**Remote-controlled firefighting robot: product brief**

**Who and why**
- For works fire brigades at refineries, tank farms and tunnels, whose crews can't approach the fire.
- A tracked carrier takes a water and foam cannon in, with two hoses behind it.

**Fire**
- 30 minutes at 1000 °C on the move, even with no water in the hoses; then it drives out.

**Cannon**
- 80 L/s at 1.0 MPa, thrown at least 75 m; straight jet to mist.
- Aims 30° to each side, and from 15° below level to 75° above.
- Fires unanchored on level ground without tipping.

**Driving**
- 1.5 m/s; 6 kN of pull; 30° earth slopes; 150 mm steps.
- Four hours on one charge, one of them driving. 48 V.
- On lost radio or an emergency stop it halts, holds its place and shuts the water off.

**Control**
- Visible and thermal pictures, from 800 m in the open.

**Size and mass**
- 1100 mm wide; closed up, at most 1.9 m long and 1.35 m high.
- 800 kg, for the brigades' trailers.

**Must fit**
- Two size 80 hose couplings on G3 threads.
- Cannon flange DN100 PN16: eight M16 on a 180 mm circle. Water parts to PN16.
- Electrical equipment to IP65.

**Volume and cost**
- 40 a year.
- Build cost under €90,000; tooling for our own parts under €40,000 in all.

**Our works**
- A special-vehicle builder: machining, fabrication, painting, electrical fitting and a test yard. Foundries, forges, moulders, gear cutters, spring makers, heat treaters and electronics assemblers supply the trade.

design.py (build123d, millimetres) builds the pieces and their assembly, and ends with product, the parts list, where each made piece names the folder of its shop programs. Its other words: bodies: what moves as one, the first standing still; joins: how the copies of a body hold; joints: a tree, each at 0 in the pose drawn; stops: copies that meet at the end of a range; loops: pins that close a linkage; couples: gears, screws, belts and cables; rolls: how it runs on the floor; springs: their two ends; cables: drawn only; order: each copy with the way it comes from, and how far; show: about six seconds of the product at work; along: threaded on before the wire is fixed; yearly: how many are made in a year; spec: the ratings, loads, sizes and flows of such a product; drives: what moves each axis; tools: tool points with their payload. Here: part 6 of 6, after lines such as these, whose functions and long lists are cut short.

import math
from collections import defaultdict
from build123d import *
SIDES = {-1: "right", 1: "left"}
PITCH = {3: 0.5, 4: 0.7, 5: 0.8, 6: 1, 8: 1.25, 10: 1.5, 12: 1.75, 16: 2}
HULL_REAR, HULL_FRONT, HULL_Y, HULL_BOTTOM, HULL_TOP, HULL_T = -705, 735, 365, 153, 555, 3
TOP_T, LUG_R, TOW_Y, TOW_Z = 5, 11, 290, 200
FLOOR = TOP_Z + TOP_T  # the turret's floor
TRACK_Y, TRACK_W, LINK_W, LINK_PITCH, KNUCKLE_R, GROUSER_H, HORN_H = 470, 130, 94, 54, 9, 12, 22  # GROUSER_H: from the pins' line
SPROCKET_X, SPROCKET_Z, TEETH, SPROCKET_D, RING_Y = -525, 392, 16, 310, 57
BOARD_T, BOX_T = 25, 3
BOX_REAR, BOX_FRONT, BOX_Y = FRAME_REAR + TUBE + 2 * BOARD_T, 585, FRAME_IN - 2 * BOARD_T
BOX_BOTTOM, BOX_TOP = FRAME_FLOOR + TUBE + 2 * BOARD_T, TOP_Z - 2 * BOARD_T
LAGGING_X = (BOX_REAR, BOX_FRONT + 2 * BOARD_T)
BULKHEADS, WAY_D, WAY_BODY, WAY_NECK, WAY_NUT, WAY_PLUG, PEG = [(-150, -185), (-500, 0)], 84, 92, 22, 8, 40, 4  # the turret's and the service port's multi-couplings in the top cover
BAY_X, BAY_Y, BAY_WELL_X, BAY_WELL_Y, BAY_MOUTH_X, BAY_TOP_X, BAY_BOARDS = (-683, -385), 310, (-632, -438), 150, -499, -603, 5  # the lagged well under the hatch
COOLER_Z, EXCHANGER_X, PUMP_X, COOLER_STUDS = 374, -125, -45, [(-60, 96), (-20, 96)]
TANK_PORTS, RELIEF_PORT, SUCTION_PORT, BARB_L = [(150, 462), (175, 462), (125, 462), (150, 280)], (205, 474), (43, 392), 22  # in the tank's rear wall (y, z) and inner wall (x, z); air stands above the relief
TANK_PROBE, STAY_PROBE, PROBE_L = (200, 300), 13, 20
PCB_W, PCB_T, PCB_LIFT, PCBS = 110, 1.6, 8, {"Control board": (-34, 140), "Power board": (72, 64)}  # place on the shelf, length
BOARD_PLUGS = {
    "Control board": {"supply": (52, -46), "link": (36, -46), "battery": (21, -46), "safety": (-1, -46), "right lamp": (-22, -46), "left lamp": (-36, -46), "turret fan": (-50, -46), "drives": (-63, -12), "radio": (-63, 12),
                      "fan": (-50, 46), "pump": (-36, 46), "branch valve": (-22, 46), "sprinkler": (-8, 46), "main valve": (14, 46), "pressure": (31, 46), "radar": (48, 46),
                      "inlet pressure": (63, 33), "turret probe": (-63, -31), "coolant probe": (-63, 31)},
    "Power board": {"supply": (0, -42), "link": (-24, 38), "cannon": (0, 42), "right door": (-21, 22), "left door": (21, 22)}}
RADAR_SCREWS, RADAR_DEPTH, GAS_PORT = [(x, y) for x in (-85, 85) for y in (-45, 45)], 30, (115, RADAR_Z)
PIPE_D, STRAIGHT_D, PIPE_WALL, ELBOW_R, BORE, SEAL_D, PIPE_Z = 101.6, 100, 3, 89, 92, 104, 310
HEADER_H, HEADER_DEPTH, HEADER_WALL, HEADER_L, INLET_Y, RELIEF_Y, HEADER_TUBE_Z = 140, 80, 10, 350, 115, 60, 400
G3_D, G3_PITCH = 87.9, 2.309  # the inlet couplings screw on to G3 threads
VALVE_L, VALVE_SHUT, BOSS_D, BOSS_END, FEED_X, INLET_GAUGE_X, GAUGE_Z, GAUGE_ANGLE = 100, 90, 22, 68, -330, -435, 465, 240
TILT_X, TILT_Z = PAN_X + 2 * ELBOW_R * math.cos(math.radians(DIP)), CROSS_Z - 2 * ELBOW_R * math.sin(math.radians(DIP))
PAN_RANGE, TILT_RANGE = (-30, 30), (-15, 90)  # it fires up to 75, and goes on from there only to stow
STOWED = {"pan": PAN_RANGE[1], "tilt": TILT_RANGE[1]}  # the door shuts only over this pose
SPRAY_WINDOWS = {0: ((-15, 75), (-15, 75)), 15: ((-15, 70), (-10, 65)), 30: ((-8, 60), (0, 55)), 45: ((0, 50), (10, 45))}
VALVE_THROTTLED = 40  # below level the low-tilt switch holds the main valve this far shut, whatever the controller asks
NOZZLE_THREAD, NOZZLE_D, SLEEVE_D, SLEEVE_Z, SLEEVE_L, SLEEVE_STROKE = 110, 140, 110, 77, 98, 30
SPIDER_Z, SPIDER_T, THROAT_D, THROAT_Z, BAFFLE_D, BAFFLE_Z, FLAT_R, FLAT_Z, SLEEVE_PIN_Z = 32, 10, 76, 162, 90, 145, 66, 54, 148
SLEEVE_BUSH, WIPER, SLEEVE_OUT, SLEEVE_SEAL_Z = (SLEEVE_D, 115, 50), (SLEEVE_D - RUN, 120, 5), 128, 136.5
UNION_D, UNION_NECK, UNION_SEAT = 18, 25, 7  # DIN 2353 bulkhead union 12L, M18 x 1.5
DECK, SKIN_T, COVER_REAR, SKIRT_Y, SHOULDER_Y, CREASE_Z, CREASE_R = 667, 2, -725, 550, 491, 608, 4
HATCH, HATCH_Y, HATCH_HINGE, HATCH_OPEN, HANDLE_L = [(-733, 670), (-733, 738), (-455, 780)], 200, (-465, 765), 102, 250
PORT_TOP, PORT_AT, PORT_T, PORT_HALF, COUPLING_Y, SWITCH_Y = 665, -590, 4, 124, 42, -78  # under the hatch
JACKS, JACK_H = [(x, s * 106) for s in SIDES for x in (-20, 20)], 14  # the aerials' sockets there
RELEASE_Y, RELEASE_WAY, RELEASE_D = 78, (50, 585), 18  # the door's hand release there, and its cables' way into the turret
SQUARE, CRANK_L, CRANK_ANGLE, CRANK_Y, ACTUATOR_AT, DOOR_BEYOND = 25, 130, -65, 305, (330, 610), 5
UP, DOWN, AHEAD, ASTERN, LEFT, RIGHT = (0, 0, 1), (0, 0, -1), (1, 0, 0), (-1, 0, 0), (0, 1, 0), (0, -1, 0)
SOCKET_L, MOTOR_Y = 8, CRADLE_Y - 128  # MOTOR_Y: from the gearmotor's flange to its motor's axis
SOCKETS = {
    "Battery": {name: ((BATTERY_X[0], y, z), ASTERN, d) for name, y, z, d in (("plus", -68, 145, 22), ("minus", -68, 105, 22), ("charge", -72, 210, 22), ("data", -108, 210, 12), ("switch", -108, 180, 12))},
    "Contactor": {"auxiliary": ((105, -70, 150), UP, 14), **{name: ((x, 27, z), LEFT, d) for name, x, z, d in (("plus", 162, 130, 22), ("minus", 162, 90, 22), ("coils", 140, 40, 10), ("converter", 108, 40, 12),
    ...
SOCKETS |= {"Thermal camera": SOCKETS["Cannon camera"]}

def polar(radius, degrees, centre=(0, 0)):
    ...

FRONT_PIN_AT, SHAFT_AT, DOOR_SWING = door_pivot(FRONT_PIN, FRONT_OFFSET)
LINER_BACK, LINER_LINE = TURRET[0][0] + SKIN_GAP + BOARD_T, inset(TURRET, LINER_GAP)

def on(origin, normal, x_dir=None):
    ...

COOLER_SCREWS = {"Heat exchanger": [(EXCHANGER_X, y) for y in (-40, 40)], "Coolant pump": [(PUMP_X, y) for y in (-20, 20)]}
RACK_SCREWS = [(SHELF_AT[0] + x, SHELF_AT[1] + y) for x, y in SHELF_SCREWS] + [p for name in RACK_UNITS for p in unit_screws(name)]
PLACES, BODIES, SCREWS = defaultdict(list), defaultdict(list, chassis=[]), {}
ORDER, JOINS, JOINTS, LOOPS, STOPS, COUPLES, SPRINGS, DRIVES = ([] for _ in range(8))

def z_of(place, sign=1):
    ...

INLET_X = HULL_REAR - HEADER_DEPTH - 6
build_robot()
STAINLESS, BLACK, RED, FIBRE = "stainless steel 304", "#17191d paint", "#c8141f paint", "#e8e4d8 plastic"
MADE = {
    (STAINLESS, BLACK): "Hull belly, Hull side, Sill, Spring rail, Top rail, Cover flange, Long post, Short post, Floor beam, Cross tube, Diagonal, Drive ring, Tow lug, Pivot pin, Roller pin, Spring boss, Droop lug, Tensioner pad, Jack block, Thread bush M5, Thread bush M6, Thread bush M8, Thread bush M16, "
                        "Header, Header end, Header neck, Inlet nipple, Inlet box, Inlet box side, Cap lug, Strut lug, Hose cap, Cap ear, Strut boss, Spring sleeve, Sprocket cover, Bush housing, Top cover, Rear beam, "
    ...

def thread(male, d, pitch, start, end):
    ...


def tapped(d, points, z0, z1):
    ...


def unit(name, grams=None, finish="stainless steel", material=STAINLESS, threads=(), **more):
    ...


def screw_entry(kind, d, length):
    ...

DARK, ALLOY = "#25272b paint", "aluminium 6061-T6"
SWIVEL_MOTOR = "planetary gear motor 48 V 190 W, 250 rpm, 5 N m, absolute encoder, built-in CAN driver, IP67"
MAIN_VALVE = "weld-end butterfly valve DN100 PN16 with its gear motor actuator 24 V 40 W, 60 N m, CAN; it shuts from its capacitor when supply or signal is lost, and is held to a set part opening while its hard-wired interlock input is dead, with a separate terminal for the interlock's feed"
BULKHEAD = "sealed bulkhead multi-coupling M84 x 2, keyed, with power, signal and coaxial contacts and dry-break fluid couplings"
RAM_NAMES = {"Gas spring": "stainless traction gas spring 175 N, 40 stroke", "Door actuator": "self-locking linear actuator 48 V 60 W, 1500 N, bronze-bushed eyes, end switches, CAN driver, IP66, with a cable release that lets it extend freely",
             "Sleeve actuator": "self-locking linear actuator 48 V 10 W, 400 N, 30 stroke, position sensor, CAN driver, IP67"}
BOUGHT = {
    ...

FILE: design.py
    "Weld stud": unit("weld stud ISO 13918 M6 x 10", threads=[thread(True, 6, 1, 0, 10)]),
    "Weld nut M8": unit("weld nut DIN 929 M8", threads=[thread(False, 8, PITCH[8], 0, 6.5)]), "Weld nut M5": unit("weld nut DIN 929 M5", threads=[thread(False, 5, PITCH[5], 0, 4)]),
    "Deck post": unit("hexagon standoff M6 x 100, female at both ends", threads=[thread(False, 6, 1, 0, 15), thread(False, 6, 1, DECK - SKIN_T - FLOOR, DECK - SKIN_T - FLOOR - 15)]),
    "Deck washer": unit("washer ISO 7093 M6, 6.4 x 18 x 1.6"), "Slip washer": unit("washer ISO 7089 size 14, 15 x 28 x 2.5"),
    "Floor spring": unit("stainless disc spring DIN 2093 A 28, 2.15 free, 2.8 kN as fitted", material="stainless spring steel 301"),
    "Facing spacer": unit("steatite spacer 13 x 5.5 x 25", 7, FIBRE, "ceramic"),
    "Sleeve bush": unit("wrapped bronze bush with PTFE lining, ISO 3547 {} x {} x {}".format(*SLEEVE_BUSH), finish="bronze", material="phosphor bronze"),
    "Sleeve wiper": unit("press-in wiper seal 110 x 120 x 5 FKM", 20, "black rubber", "rubber FKM"), "O ring 109x3.5": unit("ORING 109x3.5", finish="black rubber", material="rubber FKM"),
    "Lifting eye": unit("eye bolt DIN 580 M16", finish=RED, threads=[thread(True, 16, 2, 0, -27)]),
    "Circlip": unit("spiral retaining ring, circlip for a 110 shaft, 1.5 thick", flexible=True), "Handwheel pin": unit("ISO2338 4x24"),
    "O ring 98x3.5": unit("ORING 98x3.5", finish="black rubber", material="rubber FKM"), "O ring 108x3.5": unit("ORING 108x3.5", finish="black rubber", material="rubber FKM"),
    "Elbow": unit("butt-weld elbow ASME B16.9, 3 1/2 inch, short radius, schedule 40S", finish=RED),
    "Inlet coupling": unit("stainless size 80 fire hose quick coupling with metal-seated non-return flap, G3 female, 1.6 MPa", 1800, DARK, STAINLESS, [thread(False, G3_D, G3_PITCH, 0, 22)]),
    "Hose end": unit("size 80 fire hose end with its quick coupling", 900, "aluminium", ALLOY, prop=True),
    "Battery": unit("LiFePO4 battery 48 V 105 Ah with protection, thermistors and a remote switch input", 48000, "#2b4a72 plastic", ALLOY),
    "Cold plate": unit("liquid cold plate 390 x 200 x 15", 3100, "aluminium", ALLOY, tapped(5, RACK_SCREWS, 0, -12)),
    "Converter": unit("DC converter 48 V to 24 V 600 W", 800, "aluminium", ALLOY),
    "Contactor": unit("contactor box 48 V 300 A: two contactors in series with mirror contacts, coils 24 V 4 W, precharge; fuses of 300, 125, 125, 30 and 20 A under its top lid", 2200, DARK, ALLOY),
    "Safety relay": unit("two-channel safety relay 24 V 3 W, PL e, with cross-fault and contactor monitoring", 250, "#d8b420 plastic", ALLOY),
    "Radio": unit("video and data radio 24 V 15 W, four aerial ports, three current-limited camera ports, CAN", 400, DARK, ALLOY),
    "Heat exchanger": unit("air to liquid heat exchanger 120 with fan 24 V 8 W", 800, DARK, ALLOY, tapped(5, COOLER_SCREWS["Heat exchanger"], 0, 10)),
    "Coolant pump": unit("coolant pump 24 V 40 W, 3 L/min at 2 bar", 600, DARK, ALLOY, [*tapped(5, COOLER_SCREWS["Coolant pump"], 0, 10), thread(False, 12, PITCH[12], (PUMP_X, -31, 18), (PUMP_X, -18, 18))]),
    "Branch valve": unit("tee with a normally shut solenoid valve 24 V 8 W in its branch, M12 inlet with face seal", 200, threads=[thread(True, 12, PITCH[12], (PUMP_X, -31, 18), (PUMP_X, -21, 18))]),
    "Relief valve": unit("weld-in relief valve, 0.2 bar, with vacuum breaker and hose barb 4", 50),
    "Hose barb": unit("weld-in hose barb 6, with its hose clip"), "Chiller coupling": unit("weld-in dry-break coupling DN6"),
    "Charging socket": unit("sealed charging and data socket, size 32, 60 A", 120, DARK, ALLOY),
    "Bulkhead socket": unit(f"socket of a {BULKHEAD}", 650, threads=[thread(True, WAY_D, 2, 0, WAY_NECK)]),
    "Bulkhead plug": unit(f"plug of a {BULKHEAD}, with strain relief", 450, DARK, threads=[thread(False, WAY_D, 2, WAY_NUT + 2, WAY_NECK)]),
    "Bulkhead nut": unit("slotted ring nut M84 x 2", threads=[thread(False, WAY_D, 2, 0, WAY_NUT)]),
    "Door release": unit("stainless twist-lock pull handle 22 for two Bowden cables", 120, threads=[thread(True, 22, 1, 0, -14)]),
    "Aerial socket": unit("sealed coaxial feed-through socket, M8", 12, threads=[thread(True, 8, PITCH[8], 0, -8), thread(True, 8, PITCH[8], 4, JACK_H)]),
    "Aerial plug": unit("right-angle coaxial plug with knurled ring, M8", 12, threads=[thread(False, 8, PITCH[8], -8, 0)]),
    "Temperature probe": unit("screw-in NTC temperature probe 10 k, M6, to 200 C", 15, threads=[thread(True, 6, 1, 0, -10)]),
    "Porthole glass": unit("quartz glass window 48 x 4 with heat-reflecting coat, between graphite foils", 16, "clear", "glass"),
    "Front camera": unit("water-jacketed furnace camera 24 V 6 W with quartz rod lens", 400, "#10141c plastic", ALLOY), "Lamp": unit("water-jacketed LED lamp 24 V 15 W with quartz light rod", 400, "#e9edf2 plastic", ALLOY),
    "Radar": unit("obstacle radar and pumped gas sensor unit 24 V 8 W", 700, "#3a3c40 plastic", ALLOY),
    "Radar window": unit("quartz glass window 192 x 112 x 3 between graphite foils", 140, "#3a3c40 plastic", "glass"),
    "Cannon camera": unit("camera 24 V 4 W IP67", 250, DARK, ALLOY, tapped(5, [(-10, 0), (10, 0)], 0, 9)),
    "Thermal camera": unit("thermal camera 384 x 288, 24 V 3 W IP67", 250, DARK, ALLOY, tapped(5, [(-10, 0), (10, 0)], 0, 9)),
    "Antenna": unit("ceramic-sheathed stub antenna, M12 mount", 60, threads=[thread(True, 12, 1.75, 0, -14)]),
    "Stop button": unit("stainless latching stop button 22 with a long plunger, two break contacts at its inner end, 24 V, IP67", 110, "chrome", threads=[thread(True, 22, 1, 0, -14)]),
    "Main switch": unit("sealed rotary switch 22, on and off, 60 V 2 A, IP67", 70, DARK, threads=[thread(True, 22, 1, 0, -14)]),
    "Panel nut": unit("panel nut M22 x 1", threads=[thread(False, 22, 1, 0, 4)]),
    "Hatch handle": unit("bar handle 250", 400, "chrome", threads=tapped(5, [(s * (HANDLE_L / 2 - 10), 0) for s in SIDES], 0, 10)),
    "Swivel motor": unit(SWIVEL_MOTOR, 1100, DARK, ALLOY), "Swivel motor shaft": unit(SWIVEL_MOTOR),
    "Handwheel": unit("star knob DIN 6336, 50, bore 12", 70, DARK, ALLOY),
    "Proximity switch": unit("inductive proximity switch M12 x 1, 24 V", 30, threads=[thread(True, 12, 1, 0, 62)]),
    "Low-tilt switch": unit("inductive proximity switch M12 x 1, 24 V, flush, range 4 mm, normally closed", 30, threads=[thread(True, 12, 1, 0, 62)]),
    "Sprinkler valve": unit("solenoid valve 24 V 8 W, 16 bar, M12 inlet with face seal, side outlet with hose union", 300, threads=[thread(True, 12, 1.75, 0, -11)]),
    "Main valve": unit(MAIN_VALVE, 5200), "Main valve disc": unit(MAIN_VALVE),
    "Pressure sensor": unit("pressure transmitter 0 to 25 bar, 24 V, 4 to 20 mA, with a switched output that goes dead above 11 bar and comes back below 5, M12 with face seal", 90, threads=[thread(True, 12, 1.75, 0, -11)]),
    "Drain valve": unit("automatic drain valve M16, open under 0.3 bar, 16 bar", 90, threads=[thread(True, 16, 2, 0, -HEADER_WALL)]),
    "Header relief valve": unit("spring relief valve M16 for water and steam, metal seat 10, opens at 14 bar, with easing ring", 150, threads=[thread(True, 16, 2, 0, -HEADER_WALL)]),
    "Sprinkler union": unit("bulkhead compression union DIN 2353 12L, M18 x 1.5, with locating peg", threads=[thread(True, UNION_D, 1.5, 0, UNION_NECK)]),
    "Union nut": unit("bulkhead lock nut M18 x 1.5", threads=[thread(False, UNION_D, 1.5, 0, 6)]),
    "Compression nut": unit("compression nut DIN 3870 12L, M18 x 1.5, with ferrule", threads=[thread(False, UNION_D, 1.5, -10, 0)]),
    "Spray head": unit("full-cone spray nozzle with compression fitting 12"),
    **{f"{piece} case": unit(name, *case) for (piece, name), case in zip(RAM_NAMES.items(), ((180, "chrome"), (1900, DARK, ALLOY), (160, DARK, ALLOY)))},
    **{f"{piece} rod": unit(name, finish="chrome") for piece, name in RAM_NAMES.items()},
    **{name: screw_entry(*size) for name, size in SCREWS.items()}}
PLANNED_THREADS = {
    "Nozzle nipple": [thread(True, NOZZLE_THREAD, 2, 18.5, SPIDER_Z)], "Nozzle body": [thread(False, NOZZLE_THREAD, 2, 16, SPIDER_Z - 2)],
    "Baffle stem": [thread(True, 12, PITCH[12], 16, SPIDER_Z + SPIDER_T - 9), thread(True, 12, PITCH[12], BAFFLE_Z + 20, BAFFLE_Z + 4)], "Baffle": tapped(12, [(0, 0)], BAFFLE_Z, BAFFLE_Z + 23)}
PIECES = {name: {"folder": name.lower().replace(" ", "_"), "material": material, "finish": finish, **({"threads": PLANNED_THREADS[name]} if name in PLANNED_THREADS else {})}
          for (material, finish), names in MADE.items() for name in names.split(", ")} | BOUGHT

ORANGE, BLACK_LEAD, HOSE = "#e06a10 plastic", "black rubber", "#2a5fb0 plastic"
MINERAL, METAL_HOSE = "#e8e4d8 plastic", "stainless steel"  # leads in mica and glass braid; corrugated stainless hose, and silica coax in a stainless sheath
OVERFLOW = (-180, -100)
BODY_OF = {copy: body for body, names in BODIES.items() for copy in names}


def tail(copy, point, way=None):
    """A cable's end on a copy: a point of the piece, or a height on its axis, and the way that the cable leaves."""
    piece, _, number = copy.rpartition("-")
    place, point = PLACES[piece][int(number) - 1], point if isinstance(point, tuple) else (0, 0, point)
    end = place * on(point, way or (UP if point[2] > 0 else DOWN)).location
    return BODY_OF[copy], end.position, Vector(z_of(end))


def plug(copy, name):
    piece = copy.rpartition("-")[0]
    if piece in BOARD_PLUGS:
        return tail(copy, (*BOARD_PLUGS[piece][name], PCB_T))
    point, way, _ = SOCKETS[piece][name]
    return tail(copy, tuple(p + SOCKET_L * w for p, w in zip(point, way)), way)


def along(point, way):
    return "chassis", Vector(point), Vector(way)


def contact(copy, k):
    """Contact k at the back of a multi-coupling's socket or plug: 0 in the middle, and two rings of six round it."""
    point = polar(30, 60 * k) if k > 6 else polar(17 * (k > 0), 60 * k - 30)
    return tail(copy, (*point, WAY_PLUG if "plug" in copy else BOX_TOP - FLOOR))


def port_tail(copy, radius, depth):
    """Under the port bracket the leads and hoses leave forward, by elbows."""
    return tail(copy, (radius, 0, -depth), AHEAD)

def release_way(s):
    """A release cable's way from the handle along the floor into the turret."""
    return [tail("Door release-1", (0, 4 * s, -30)), *(along((x, RELEASE_Y + 4 * s, FLOOR + 12), AHEAD) for x in (PORT_AT + 60, BAY_X[1])),
            *(along((x, RELEASE_WAY[0] + 4 * s, RELEASE_WAY[1]), AHEAD) for x in (LINER_BACK - 2 * BOARD_T, LINER_BACK + 5))]


def cable(d, finish, start, *rest):
    """From start to the last of rest, through points (x, y, z) on the chassis or (body, x, y, z)."""
    given = [p if isinstance(p[1], Vector) else (p[0] if len(p) > 3 else "chassis", Vector(p[-3:]), None) for p in (start, *rest)]
    ways = [way or ((b[1] - point).normalized() + (point - a[1]).normalized()).normalized() for a, (_, point, way), b in zip(given, given[1:], given[2:])]
    return {"d": d, "finish": finish, "through": [[body, list(point), list(way)] for (body, point, _), way in zip(given, [start[2], *ways, -rest[-1][2]])]}


# Rails
#   The main switch under the hatch works the battery's own cut-out: off, every rail is dead. The charging socket reaches the battery through its own protection.
#   48 V, 160 A rated and 270 A peak: battery > two cores of 50 mm2 > 300 A fuse > two contactors in series.
#     Behind them: a 125 A fuse and two single cores of 16 mm2 to each servo driver (80 A, 135 A peak), and three such cores from there to its motor.
#     Behind them too: 30 A fuse > power board > 20 A fuse for the cannon (8 A, 16 A peak), and a 5 A fuse for each door actuator (1.3 A).
#   48 V, 5 A, ahead of the contactors: 20 A fuse > converter > 24 V, 8.5 A > control board, which fuses five branches:
#     logic 5 A (2.1 A): controllers, radio, cameras, radar, pressure sensors, the drivers' logic; cooling 5 A (2.3 A): pump, the box's fan, branch valve;
#     water 5 A (2 A): main valve, sprinkler valve; outside 3 A (1.6 A): lamps, the turret's fan; stop 2 A (0.5 A): safety relay, the contactors' coils.
# Stop: each channel of the safety relay runs through one contact of the button and one potential-free relay contact on the control board.
#   Each of those two relays has its own processor, supply and CAN receiver, and drops on a handset stop or loss of radio; each processor reads the other's relay back.
#   The relay drops both contactors, watches their mirror contacts, and opens both drivers' safe torque off. The spring brakes set, the worms and actuators lock themselves, and the main valve shuts. Cooling and video stay on.
# Each track motor's encoder and brake: its driver's feedback cable. Drivers, radio, radar, battery and main valve: CAN from the control board.
# Pan, tilt, sleeve and door motors carry their drivers and take 48 V and CAN in one cable; the four limit switches plug into the pan and tilt motors.
# The switched output of the riser's pressure sensor feeds the low-tilt switch, by a core of the main valve's lead, and that switch feeds the valve's interlock input, past both processors:
#   more than 11 bar, the flag, a pulled plug or a broken lead throttles the cannon. The inlet sensor's switched output is not used.
# An inclination switch on the control board breaks the main valve's supply past 6 degrees out of level, also past both processors, and the valve shuts.
#   A relay keeps that supply broken until a fresh reset comes from the handset; a steady reset signal doesn't count.
# Pump, each fan, each lamp and each solenoid: one low-side switch on the control board. Cameras: supply and video in one cable from the radio.
# The turret's fan and coolant branch run only while the door is shut. The turret's and the cold store's probes and both pressure sensors have inputs on the control board, which warns the handset.
# With the hoses off, the controller opens the sprinkler valve until the main is slack and the drain opens; without power, the relief valve's ring does it.
CABLES = [
    # 48 V
    cable(13, ORANGE, plug("Battery-1", "plus"), plug("Contactor-1", "plus")),
    cable(13, ORANGE, plug("Battery-1", "minus"), plug("Contactor-1", "minus")),
    cable(8, ORANGE, plug("Contactor-1", "right plus"), (82, -99, 417), (-333, -218, 450), (-412, -231, 428), plug("Servo driver-1", "plus")),
    cable(8, ORANGE, plug("Contactor-1", "right minus"), (120, -91, 350), (-347, -163, 301), (-419, -194, 328), plug("Servo driver-1", "minus")),
    cable(8, ORANGE, plug("Contactor-1", "left plus"), (141, -23, 377), (79, 22, 382), (-21, 47, 358), (-317, 138, 298), (-422, 200, 318), plug("Servo driver-2", "plus")),
    cable(8, ORANGE, plug("Contactor-1", "left minus"), (112, -80, 364), (-139, -69, 426), (-257, 25, 453), (-420, 187, 464), plug("Servo driver-2", "minus")),
    cable(8, ORANGE, plug("Contactor-1", "converter"), (159, -98, 331), plug("Converter-1", "in")),
    cable(11, ORANGE, plug("Contactor-1", "auxiliary"), (185, -242, 472), (130, -242, 467), plug("Power board-1", "supply")),
    cable(14, MINERAL, plug("Battery-1", "charge"), (132, -108, 481), (-193, -64, 480), (-470, 10, 460), contact("Bulkhead socket-2", 0)),
    cable(14, MINERAL, contact("Bulkhead plug-2", 0), along((-546, 0, PORT_TOP - 14), ASTERN), port_tail("Charging socket-1", 15.5, 14)),
    cable(4, MINERAL, plug("Battery-1", "switch"), (175, -100, 426), (-2, -87, 436), (-159, -75, 443), (-322, -57, 453), (-497, -36, 468), contact("Bulkhead socket-2", 5)),
    cable(4, MINERAL, contact("Bulkhead plug-2", 5), port_tail("Main switch-1", 11, 30)),
    # Track motors
    cable(8, ORANGE, plug("Servo driver-1", "U"), (-115, -181, 362), plug("Drive motor-1", "U")),
    cable(8, ORANGE, plug("Servo driver-1", "V"), (-133, -200, 377), (-118, -163, 387), plug("Drive motor-1", "V")),
    cable(8, ORANGE, plug("Servo driver-1", "W"), (-114, -181, 403), plug("Drive motor-1", "W")),
    cable(8, BLACK_LEAD, plug("Servo driver-1", "feedback"), (-113, -173, 376), plug("Drive motor-1", "feedback")),
    cable(8, ORANGE, plug("Servo driver-2", "U"), (-115, 181, 402), plug("Drive motor-2", "U")),
    cable(8, ORANGE, plug("Servo driver-2", "V"), (-115, 181, 382), plug("Drive motor-2", "V")),
    cable(8, ORANGE, plug("Servo driver-2", "W"), (-115, 181, 362), plug("Drive motor-2", "W")),
    cable(8, BLACK_LEAD, plug("Servo driver-2", "feedback"), (-112, 175, 392), plug("Drive motor-2", "feedback")),
    cable(6, BLACK_LEAD, plug("Control board-1", "drives"), (-281, -215, 485), (-411, -213, 462), plug("Servo driver-1", "bus in")),
    cable(6, BLACK_LEAD, plug("Servo driver-1", "bus out"), (-421, -183, 310), (-428, 4, 256), plug("Servo driver-2", "bus in")),
    # Stop circuit
    cable(5, BLACK_LEAD, plug("Control board-1", "safety"), (61, -160, 421), plug("Safety relay-1", "control")),
    cable(6, MINERAL, plug("Safety relay-1", "button"), (-46, -121, 417), contact("Bulkhead socket-1", 10)),
    cable(6, MINERAL, contact("Bulkhead plug-1", 10), tail("Stop button-1", -60)),
    cable(5, BLACK_LEAD, plug("Safety relay-1", "coils"), (166, -109, 341), plug("Contactor-1", "coils")),
    cable(5, BLACK_LEAD, plug("Safety relay-1", "right"), (125, -129, 368), (-246, -179, 483), (-418, -207, 453), plug("Servo driver-1", "stop")),
    cable(5, BLACK_LEAD, plug("Safety relay-1", "left"), (3, -118, 332), (-102, -87, 286), (-388, 151, 275), plug("Servo driver-2", "stop")),
    # 24 V and CAN in the box
    cable(8, BLACK_LEAD, plug("Converter-1", "out"), (7, -270, 400), (40, -259, 426), plug("Control board-1", "supply")),
    cable(4, BLACK_LEAD, plug("Control board-1", "link"), (80, -193, 428), plug("Power board-1", "link")),
    cable(5, BLACK_LEAD, plug("Control board-1", "radio"), (-40, -153, 416), plug("Radio-1", "control")),
    cable(4, BLACK_LEAD, plug("Control board-1", "battery"), (170, -177, 426), plug("Battery-1", "data")),
    cable(4, BLACK_LEAD, plug("Control board-1", "pump"), plug("Coolant pump-1", "motor")),
    cable(4, BLACK_LEAD, plug("Control board-1", "fan"), plug("Heat exchanger-1", "fan")),
    cable(4, BLACK_LEAD, plug("Control board-1", "branch valve"), plug("Branch valve-1", "coil")),
    cable(4, BLACK_LEAD, plug("Control board-1", "sprinkler"), (-34, -140, 454), (-217, -40, 440), (-238, 41, 429), plug("Sprinkler valve-1", "coil")),
    cable(6, BLACK_LEAD, plug("Control board-1", "main valve"), plug("Main valve-1", "motor")),
    cable(4, BLACK_LEAD, plug("Control board-1", "pressure"), (130, -113, 451), plug("Pressure sensor-1", "lead")),
    cable(4, BLACK_LEAD, plug("Control board-1", "inlet pressure"), (-15, -126, 464), (-379, -27, 446), plug("Pressure sensor-2", "lead")),
    cable(3, BLACK_LEAD, plug("Control board-1", "coolant probe"), (-172, -16, 387), tail("Temperature probe-1", PROBE_L)),
    # Front panel; the gas tube's bow takes up the hull's growth
    cable(4, BLACK_LEAD, plug("Control board-1", "right lamp"), (79, -238, 433), (327, -209, 478), (513, -187, 479), (532, -182, 474), plug("Lamp-1", "lead")),
    cable(4, BLACK_LEAD, plug("Control board-1", "left lamp"), (53, -204, 439), (261, -80, 471), (494, 58, 479), (531, 84, 475), plug("Lamp-2", "lead")),
    cable(4, BLACK_LEAD, plug("Radio-1", "front"), (95, -119, 343), (286, -118, 463), (459, -120, 488), (528, -124, 481), plug("Front camera-1", "lead")),
    cable(5, BLACK_LEAD, plug("Control board-1", "radar"), (82, -153, 422), (292, -129, 475), (386, -127, 483), (519, -123, 480), plug("Radar-1", "lead")),
    cable(3, METAL_HOSE, plug("Radar-1", "gas"), along((BOX_FRONT, *GAS_PORT), AHEAD), along((LAGGING_X[1] + 2 * BOARD_T, *GAS_PORT), AHEAD), (709, 145, 440), tail("Hull belly-1", (HULL_FRONT, *GAS_PORT), ASTERN)),
    # Aerials
    cable(3, METAL_HOSE, plug("Radio-1", "aerial 1"), (-58, -74, 317), (-458, -28, 491), contact("Bulkhead socket-2", 11)),
    cable(3, METAL_HOSE, contact("Bulkhead plug-2", 11), port_tail("Aerial socket-1", 4, 16)),
    cable(3, METAL_HOSE, tail("Aerial plug-1", (0, -5, 7), RIGHT), (-581, -131, 694), (-545, -151, 705), (-539, -211, 720), tail("Antenna-1", -14)),
    cable(3, METAL_HOSE, plug("Radio-1", "aerial 2"), (-39, -76, 334), (-346, -36, 369), (-490, -17, 440), contact("Bulkhead socket-2", 6)),
    cable(3, METAL_HOSE, contact("Bulkhead plug-2", 6), port_tail("Aerial socket-2", 4, 16)),
    cable(3, METAL_HOSE, tail("Aerial plug-2", (0, -5, 7), RIGHT), (-532, -160, 700), (-530, -215, 700), (-505, -245, 700), (-455, -246, 706), tail("Antenna-2", -14)),
    cable(3, METAL_HOSE, plug("Radio-1", "aerial 3"), (-50, -71, 338), (-367, -42, 373), (-509, 3, 470), contact("Bulkhead socket-2", 7)),
    cable(3, METAL_HOSE, contact("Bulkhead plug-2", 7), port_tail("Aerial socket-3", 4, 16)),
    cable(3, METAL_HOSE, tail("Aerial plug-3", (0, 5, 7), LEFT), (-578, 131, 695), (-545, 149, 705), (-539, 212, 720), tail("Antenna-3", -14)),
    cable(3, METAL_HOSE, plug("Radio-1", "aerial 4"), (-13, -73, 343), (-309, -55, 392), (-475, -18, 454), contact("Bulkhead socket-2", 1)),
    cable(3, METAL_HOSE, contact("Bulkhead plug-2", 1), port_tail("Aerial socket-4", 4, 16)),
    cable(3, METAL_HOSE, tail("Aerial plug-4", (0, 5, 7), LEFT), (-532, 160, 700), (-530, 215, 700), (-505, 245, 700), (-455, 246, 706), tail("Antenna-4", -14)),
    # Turret
    cable(10, BLACK_LEAD, plug("Power board-1", "cannon"), contact("Bulkhead socket-1", 0)),
    cable(10, BLACK_LEAD, contact("Bulkhead plug-1", 0), (-119, -96, 683), (180, 60, 732), ("waterway", 132, 253, 716), plug("Swivel motor-1", "in")),
    cable(7, BLACK_LEAD, plug("Power board-1", "right door"), (85, -184, 434), contact("Bulkhead socket-1", 11)),
    cable(7, BLACK_LEAD, contact("Bulkhead plug-1", 11), (-46, -235, 645), plug("Door actuator case-1", "motor")),
    cable(7, BLACK_LEAD, plug("Power board-1", "left door"), (16, -177, 456), contact("Bulkhead socket-1", 1)),
    cable(7, BLACK_LEAD, contact("Bulkhead plug-1", 1), (-91, -109, 646), (76, 139, 698), (156, 255, 691), plug("Door actuator case-2", "motor")),
    cable(5, BLACK_LEAD, plug("Radio-1", "cannon"), (-73, -147, 471), contact("Bulkhead socket-1", 6)),
    cable(5, BLACK_LEAD, contact("Bulkhead plug-1", 6), (-86, -165, 642), ("waterway", 249, -7, 838), ("waterway", 287, -16, 820), plug("Cannon camera-1", "video")),
    cable(5, BLACK_LEAD, plug("Radio-1", "thermal"), (-76, -152, 417), contact("Bulkhead socket-1", 5)),
    cable(5, BLACK_LEAD, contact("Bulkhead plug-1", 5), (-114, -150, 741), ("waterway", 249, -11, 842), ("waterway", 280, -25, 827), plug("Thermal camera-1", "video")),
    cable(4, BLACK_LEAD, plug("Control board-1", "turret fan"), (-66, -234, 443), contact("Bulkhead socket-1", 4)),
    cable(4, BLACK_LEAD, contact("Bulkhead plug-1", 4), (-116, -11, 648), plug("Heat exchanger-2", "fan")),
    cable(3, BLACK_LEAD, plug("Control board-1", "turret probe"), contact("Bulkhead socket-1", 3)),
    cable(3, MINERAL, contact("Bulkhead plug-1", 3), (-103, -105, 770), (26, -28, 939), (132, 40, 1081), tail("Temperature probe-2", PROBE_L)),
    cable(4, BLACK_LEAD, contact("Bulkhead socket-1", 12), (-43, -153, 474), (-12, -115, 495), plug("Main valve-1", "interlock")),
    cable(4, BLACK_LEAD, contact("Bulkhead plug-1", 12), (-138, -80, 674), ("waterway", 172, 54, 754), ("waterway", 287, 206, 736), ("waterway", 379, 207, 705), tail("Low-tilt switch-1", 62)),
    # The door's two all-steel release cables, and the sprinkler's braided 16 bar feed hose, which is made up in the open box
    cable(6, METAL_HOSE, *release_way(-1), plug("Door actuator case-1", "release")),
    cable(6, METAL_HOSE, *release_way(1), plug("Door actuator case-2", "release")),
    cable(12, METAL_HOSE, plug("Sprinkler valve-1", "out"), (-194, -7, 446), tail("Sprinkler union-1", BOX_TOP - FLOOR)),
    # On the cannon
    cable(8, BLACK_LEAD, plug("Swivel motor-1", "out"), ("waterway", 122, 246, 705), ("waterway", 130, 211, 758), ("waterway", 145, 128, 883), plug("Swivel motor-2", "in")),
    cable(5, BLACK_LEAD, plug("Swivel motor-2", "out"), ("waterway", 172, 121, 937), ("waterway", 204, 90, 927), ("waterway", 271, 52, 892), ("barrel", 456, -60, 822), plug("Sleeve actuator case-1", "motor")),
    cable(4, BLACK_LEAD, plug("Sleeve actuator case-1", "link"), ("barrel", 645, 0, 863), plug("Sleeve actuator case-2", "link")),
    cable(4, BLACK_LEAD, tail("Proximity switch-1", 62), ("waterway", 315, 9, 728), ("waterway", 227, 163, 708), ("waterway", 154, 237, 676), plug("Swivel motor-1", "limit 1")),
    cable(4, BLACK_LEAD, tail("Proximity switch-2", 62), ("waterway", 314, 35, 727), ("waterway", 224, 164, 701), ("waterway", 126, 252, 663), plug("Swivel motor-1", "limit 2")),
    cable(4, BLACK_LEAD, tail("Proximity switch-3", 62), ("waterway", 331, 177, 703), ("waterway", 250, 161, 737), ("waterway", 162, 141, 800), plug("Swivel motor-2", "limit 1")),
    cable(4, BLACK_LEAD, tail("Proximity switch-4", 62), ("waterway", 323, 187, 681), ("waterway", 166, 154, 797), ("waterway", 159, 128, 911), plug("Swivel motor-2", "limit 2")),
    # Coolant in the box: tank, pump, left lamp, front camera, right lamp, cold plate, right driver, air exchanger, both motors, left driver, tank
    cable(10, HOSE, tail("Hose barb-5", BARB_L), plug("Coolant pump-1", "in")),
    cable(10, HOSE, plug("Branch valve-1", "box"), (104, -111, 416), (525, 86, 482), plug("Lamp-2", "in")),
    cable(10, HOSE, plug("Lamp-2", "out"), plug("Front camera-1", "in")),
    cable(10, HOSE, plug("Front camera-1", "out"), plug("Lamp-1", "in")),
    cable(10, HOSE, plug("Lamp-1", "out"), (554, -113, 466), (283, -91, 450), (282, -26, 364), plug("Cold plate-1", "in")),
    cable(10, HOSE, plug("Cold plate-1", "out"), plug("Servo driver-1", "in")),
    cable(10, HOSE, plug("Servo driver-1", "out"), (-125, -186, 423), plug("Heat exchanger-1", "in")),
    cable(10, HOSE, plug("Heat exchanger-1", "out"), (-153, -103, 447), (-202, -70, 493), (-262, -18, 432), plug("Drive motor-1", "front")),
    cable(10, HOSE, plug("Drive motor-1", "rear"), plug("Drive motor-2", "rear")),
    cable(10, HOSE, plug("Drive motor-2", "front"), (-252, 19, 403), (-161, 86, 430), (-127, 184, 430), plug("Servo driver-2", "in")),
    cable(10, HOSE, plug("Servo driver-2", "out"), (-96, 140, 396), (-161, 88, 339), tail("Hose barb-4", BARB_L)),
    # The turret's own branch, the chiller's two lines, and the relief valve's overflow to the turret's floor
    cable(10, METAL_HOSE, plug("Branch valve-1", "turret"), contact("Bulkhead socket-1", 7)),
    cable(10, METAL_HOSE, contact("Bulkhead plug-1", 7), plug("Heat exchanger-2", "in")),
    cable(10, METAL_HOSE, tail("Hose barb-3", BARB_L), (-161, 80, 482), (-193, -109, 461), contact("Bulkhead socket-1", 8)),
    cable(10, METAL_HOSE, contact("Bulkhead plug-1", 8), plug("Heat exchanger-2", "out")),
    cable(10, METAL_HOSE, tail("Hose barb-1", BARB_L), (-176, 78, 453), (-204, 35, 473), contact("Bulkhead socket-2", 10)),
    cable(10, METAL_HOSE, contact("Bulkhead plug-2", 10), port_tail("Chiller coupling-1", 10, 17)),
    cable(10, METAL_HOSE, tail("Hose barb-2", BARB_L), (-216, 138, 467), (-367, 82, 463), contact("Bulkhead socket-2", 8)),
    cable(10, METAL_HOSE, contact("Bulkhead plug-2", 8), port_tail("Chiller coupling-2", 10, 17)),
    cable(7, METAL_HOSE, tail("Relief valve-1", BARB_L), (-161, 84, 466), (-158, 26, 453), contact("Bulkhead socket-1", 9)),
    cable(7, METAL_HOSE, contact("Bulkhead plug-1", 9), (-180, -160, 629), tail("Top cover-1", (*OVERFLOW, TOP_T))),
    # The two size 80 fire hoses, which trail away over the ground
    *({"d": 84, "finish": "#e6e2da plastic", "through": [[f"{side} hose", [INLET_X - 126, s * INLET_Y, PIPE_Z], ASTERN], [f"{side} hose", [INLET_X - 1300, s * INLET_Y / 2 - 180, 44], ASTERN]]} for s, side in SIDES.items())]


RUN_MM = 500
RUN_DEGREES = 360 * RUN_MM / (TEETH * LINK_PITCH)
product = {
    "name": "Heat-resistant tracked firefighting robot",
    "yearly": 40,
    "pieces": PIECES,
    "bodies": dict(BODIES),
    "joins": JOINS,
    "joints": JOINTS,
    "loops": LOOPS,
    "stops": STOPS,
    "couples": COUPLES,
    "springs": SPRINGS,
    "drives": DRIVES,
    "cables": CABLES,
    "rolls": {"along": [1, 0, 0], "wheels": []},
    "tools": [{"on": "Nozzle body-1", "at": [TILT_X + ELBOW_R + SLEEVE_Z + SLEEVE_L, 0, TILT_Z], "payload_kg": 2}],  # the water in the barrel; the jet's reaction passes through both axes
    "order": ORDER,
    "show": [
        {"move": {"valve": VALVE_SHUT, **STOWED}, "seconds": 0.8},
        {"move": {"door": DOOR_SWING}, "seconds": 1.2},
        {"move": {"roll": RUN_MM, "right sprocket": RUN_DEGREES, "left sprocket": RUN_DEGREES}, "seconds": 1.2},
        {"move": {"door": -DOOR_BEYOND}, "seconds": 1.2},
        {"move": {"tilt": 45, "pan": PAN_RANGE[0], "nozzle": SLEEVE_STROKE}, "seconds": 0.8},
        {"move": {"valve": VALVE_THROTTLED, "tilt": SPRAY_WINDOWS[0][0][0], "pan": 10}, "seconds": 1},
        {"move": {"tilt": SPRAY_WINDOWS[45][0][0], "pan": 0}, "seconds": 0.4},
        {"move": {"valve": 0, "nozzle": 0, "door": 0}, "seconds": 0.5}],
    # The main valve holds the cannon to 10 bar, and to JET_LIMITS at the slope that the control board's tilt sensor reads; it shuts if the bow lifts.
    # On its way down the cannon waits at the limit's tilt until the valve has throttled and the riser's pressure sensor confirms it.
    "spec": {"grams": 800000, "size": [None, 1100, None], "volts": 48, "ip": 65, "mates": [["Inlet nipple-1", "G3"], ["Riser flange-1", "PCD 180"]],
             "loads": [{"on": "Tow lug-1", "newtons": 3000, "way": ASTERN}, {"on": "Nozzle body-1", "newtons": 3600, "way": ASTERN}, {"in": "Main pipe-1", "bar": 16}],  # half the pull; the jet's reaction; PN16
             "flows": [{"of": "water", "bar": 10, "in": [INLET_X - 10, -INLET_Y, PIPE_Z], "out": [TILT_X + ELBOW_R + THROAT_Z, 0, TILT_Z + 33], "open": {"valve": 0}, "shut": {"valve": VALVE_SHUT}, "bore": 7}]},  # the ring round the baffle is 8.5 wide
}
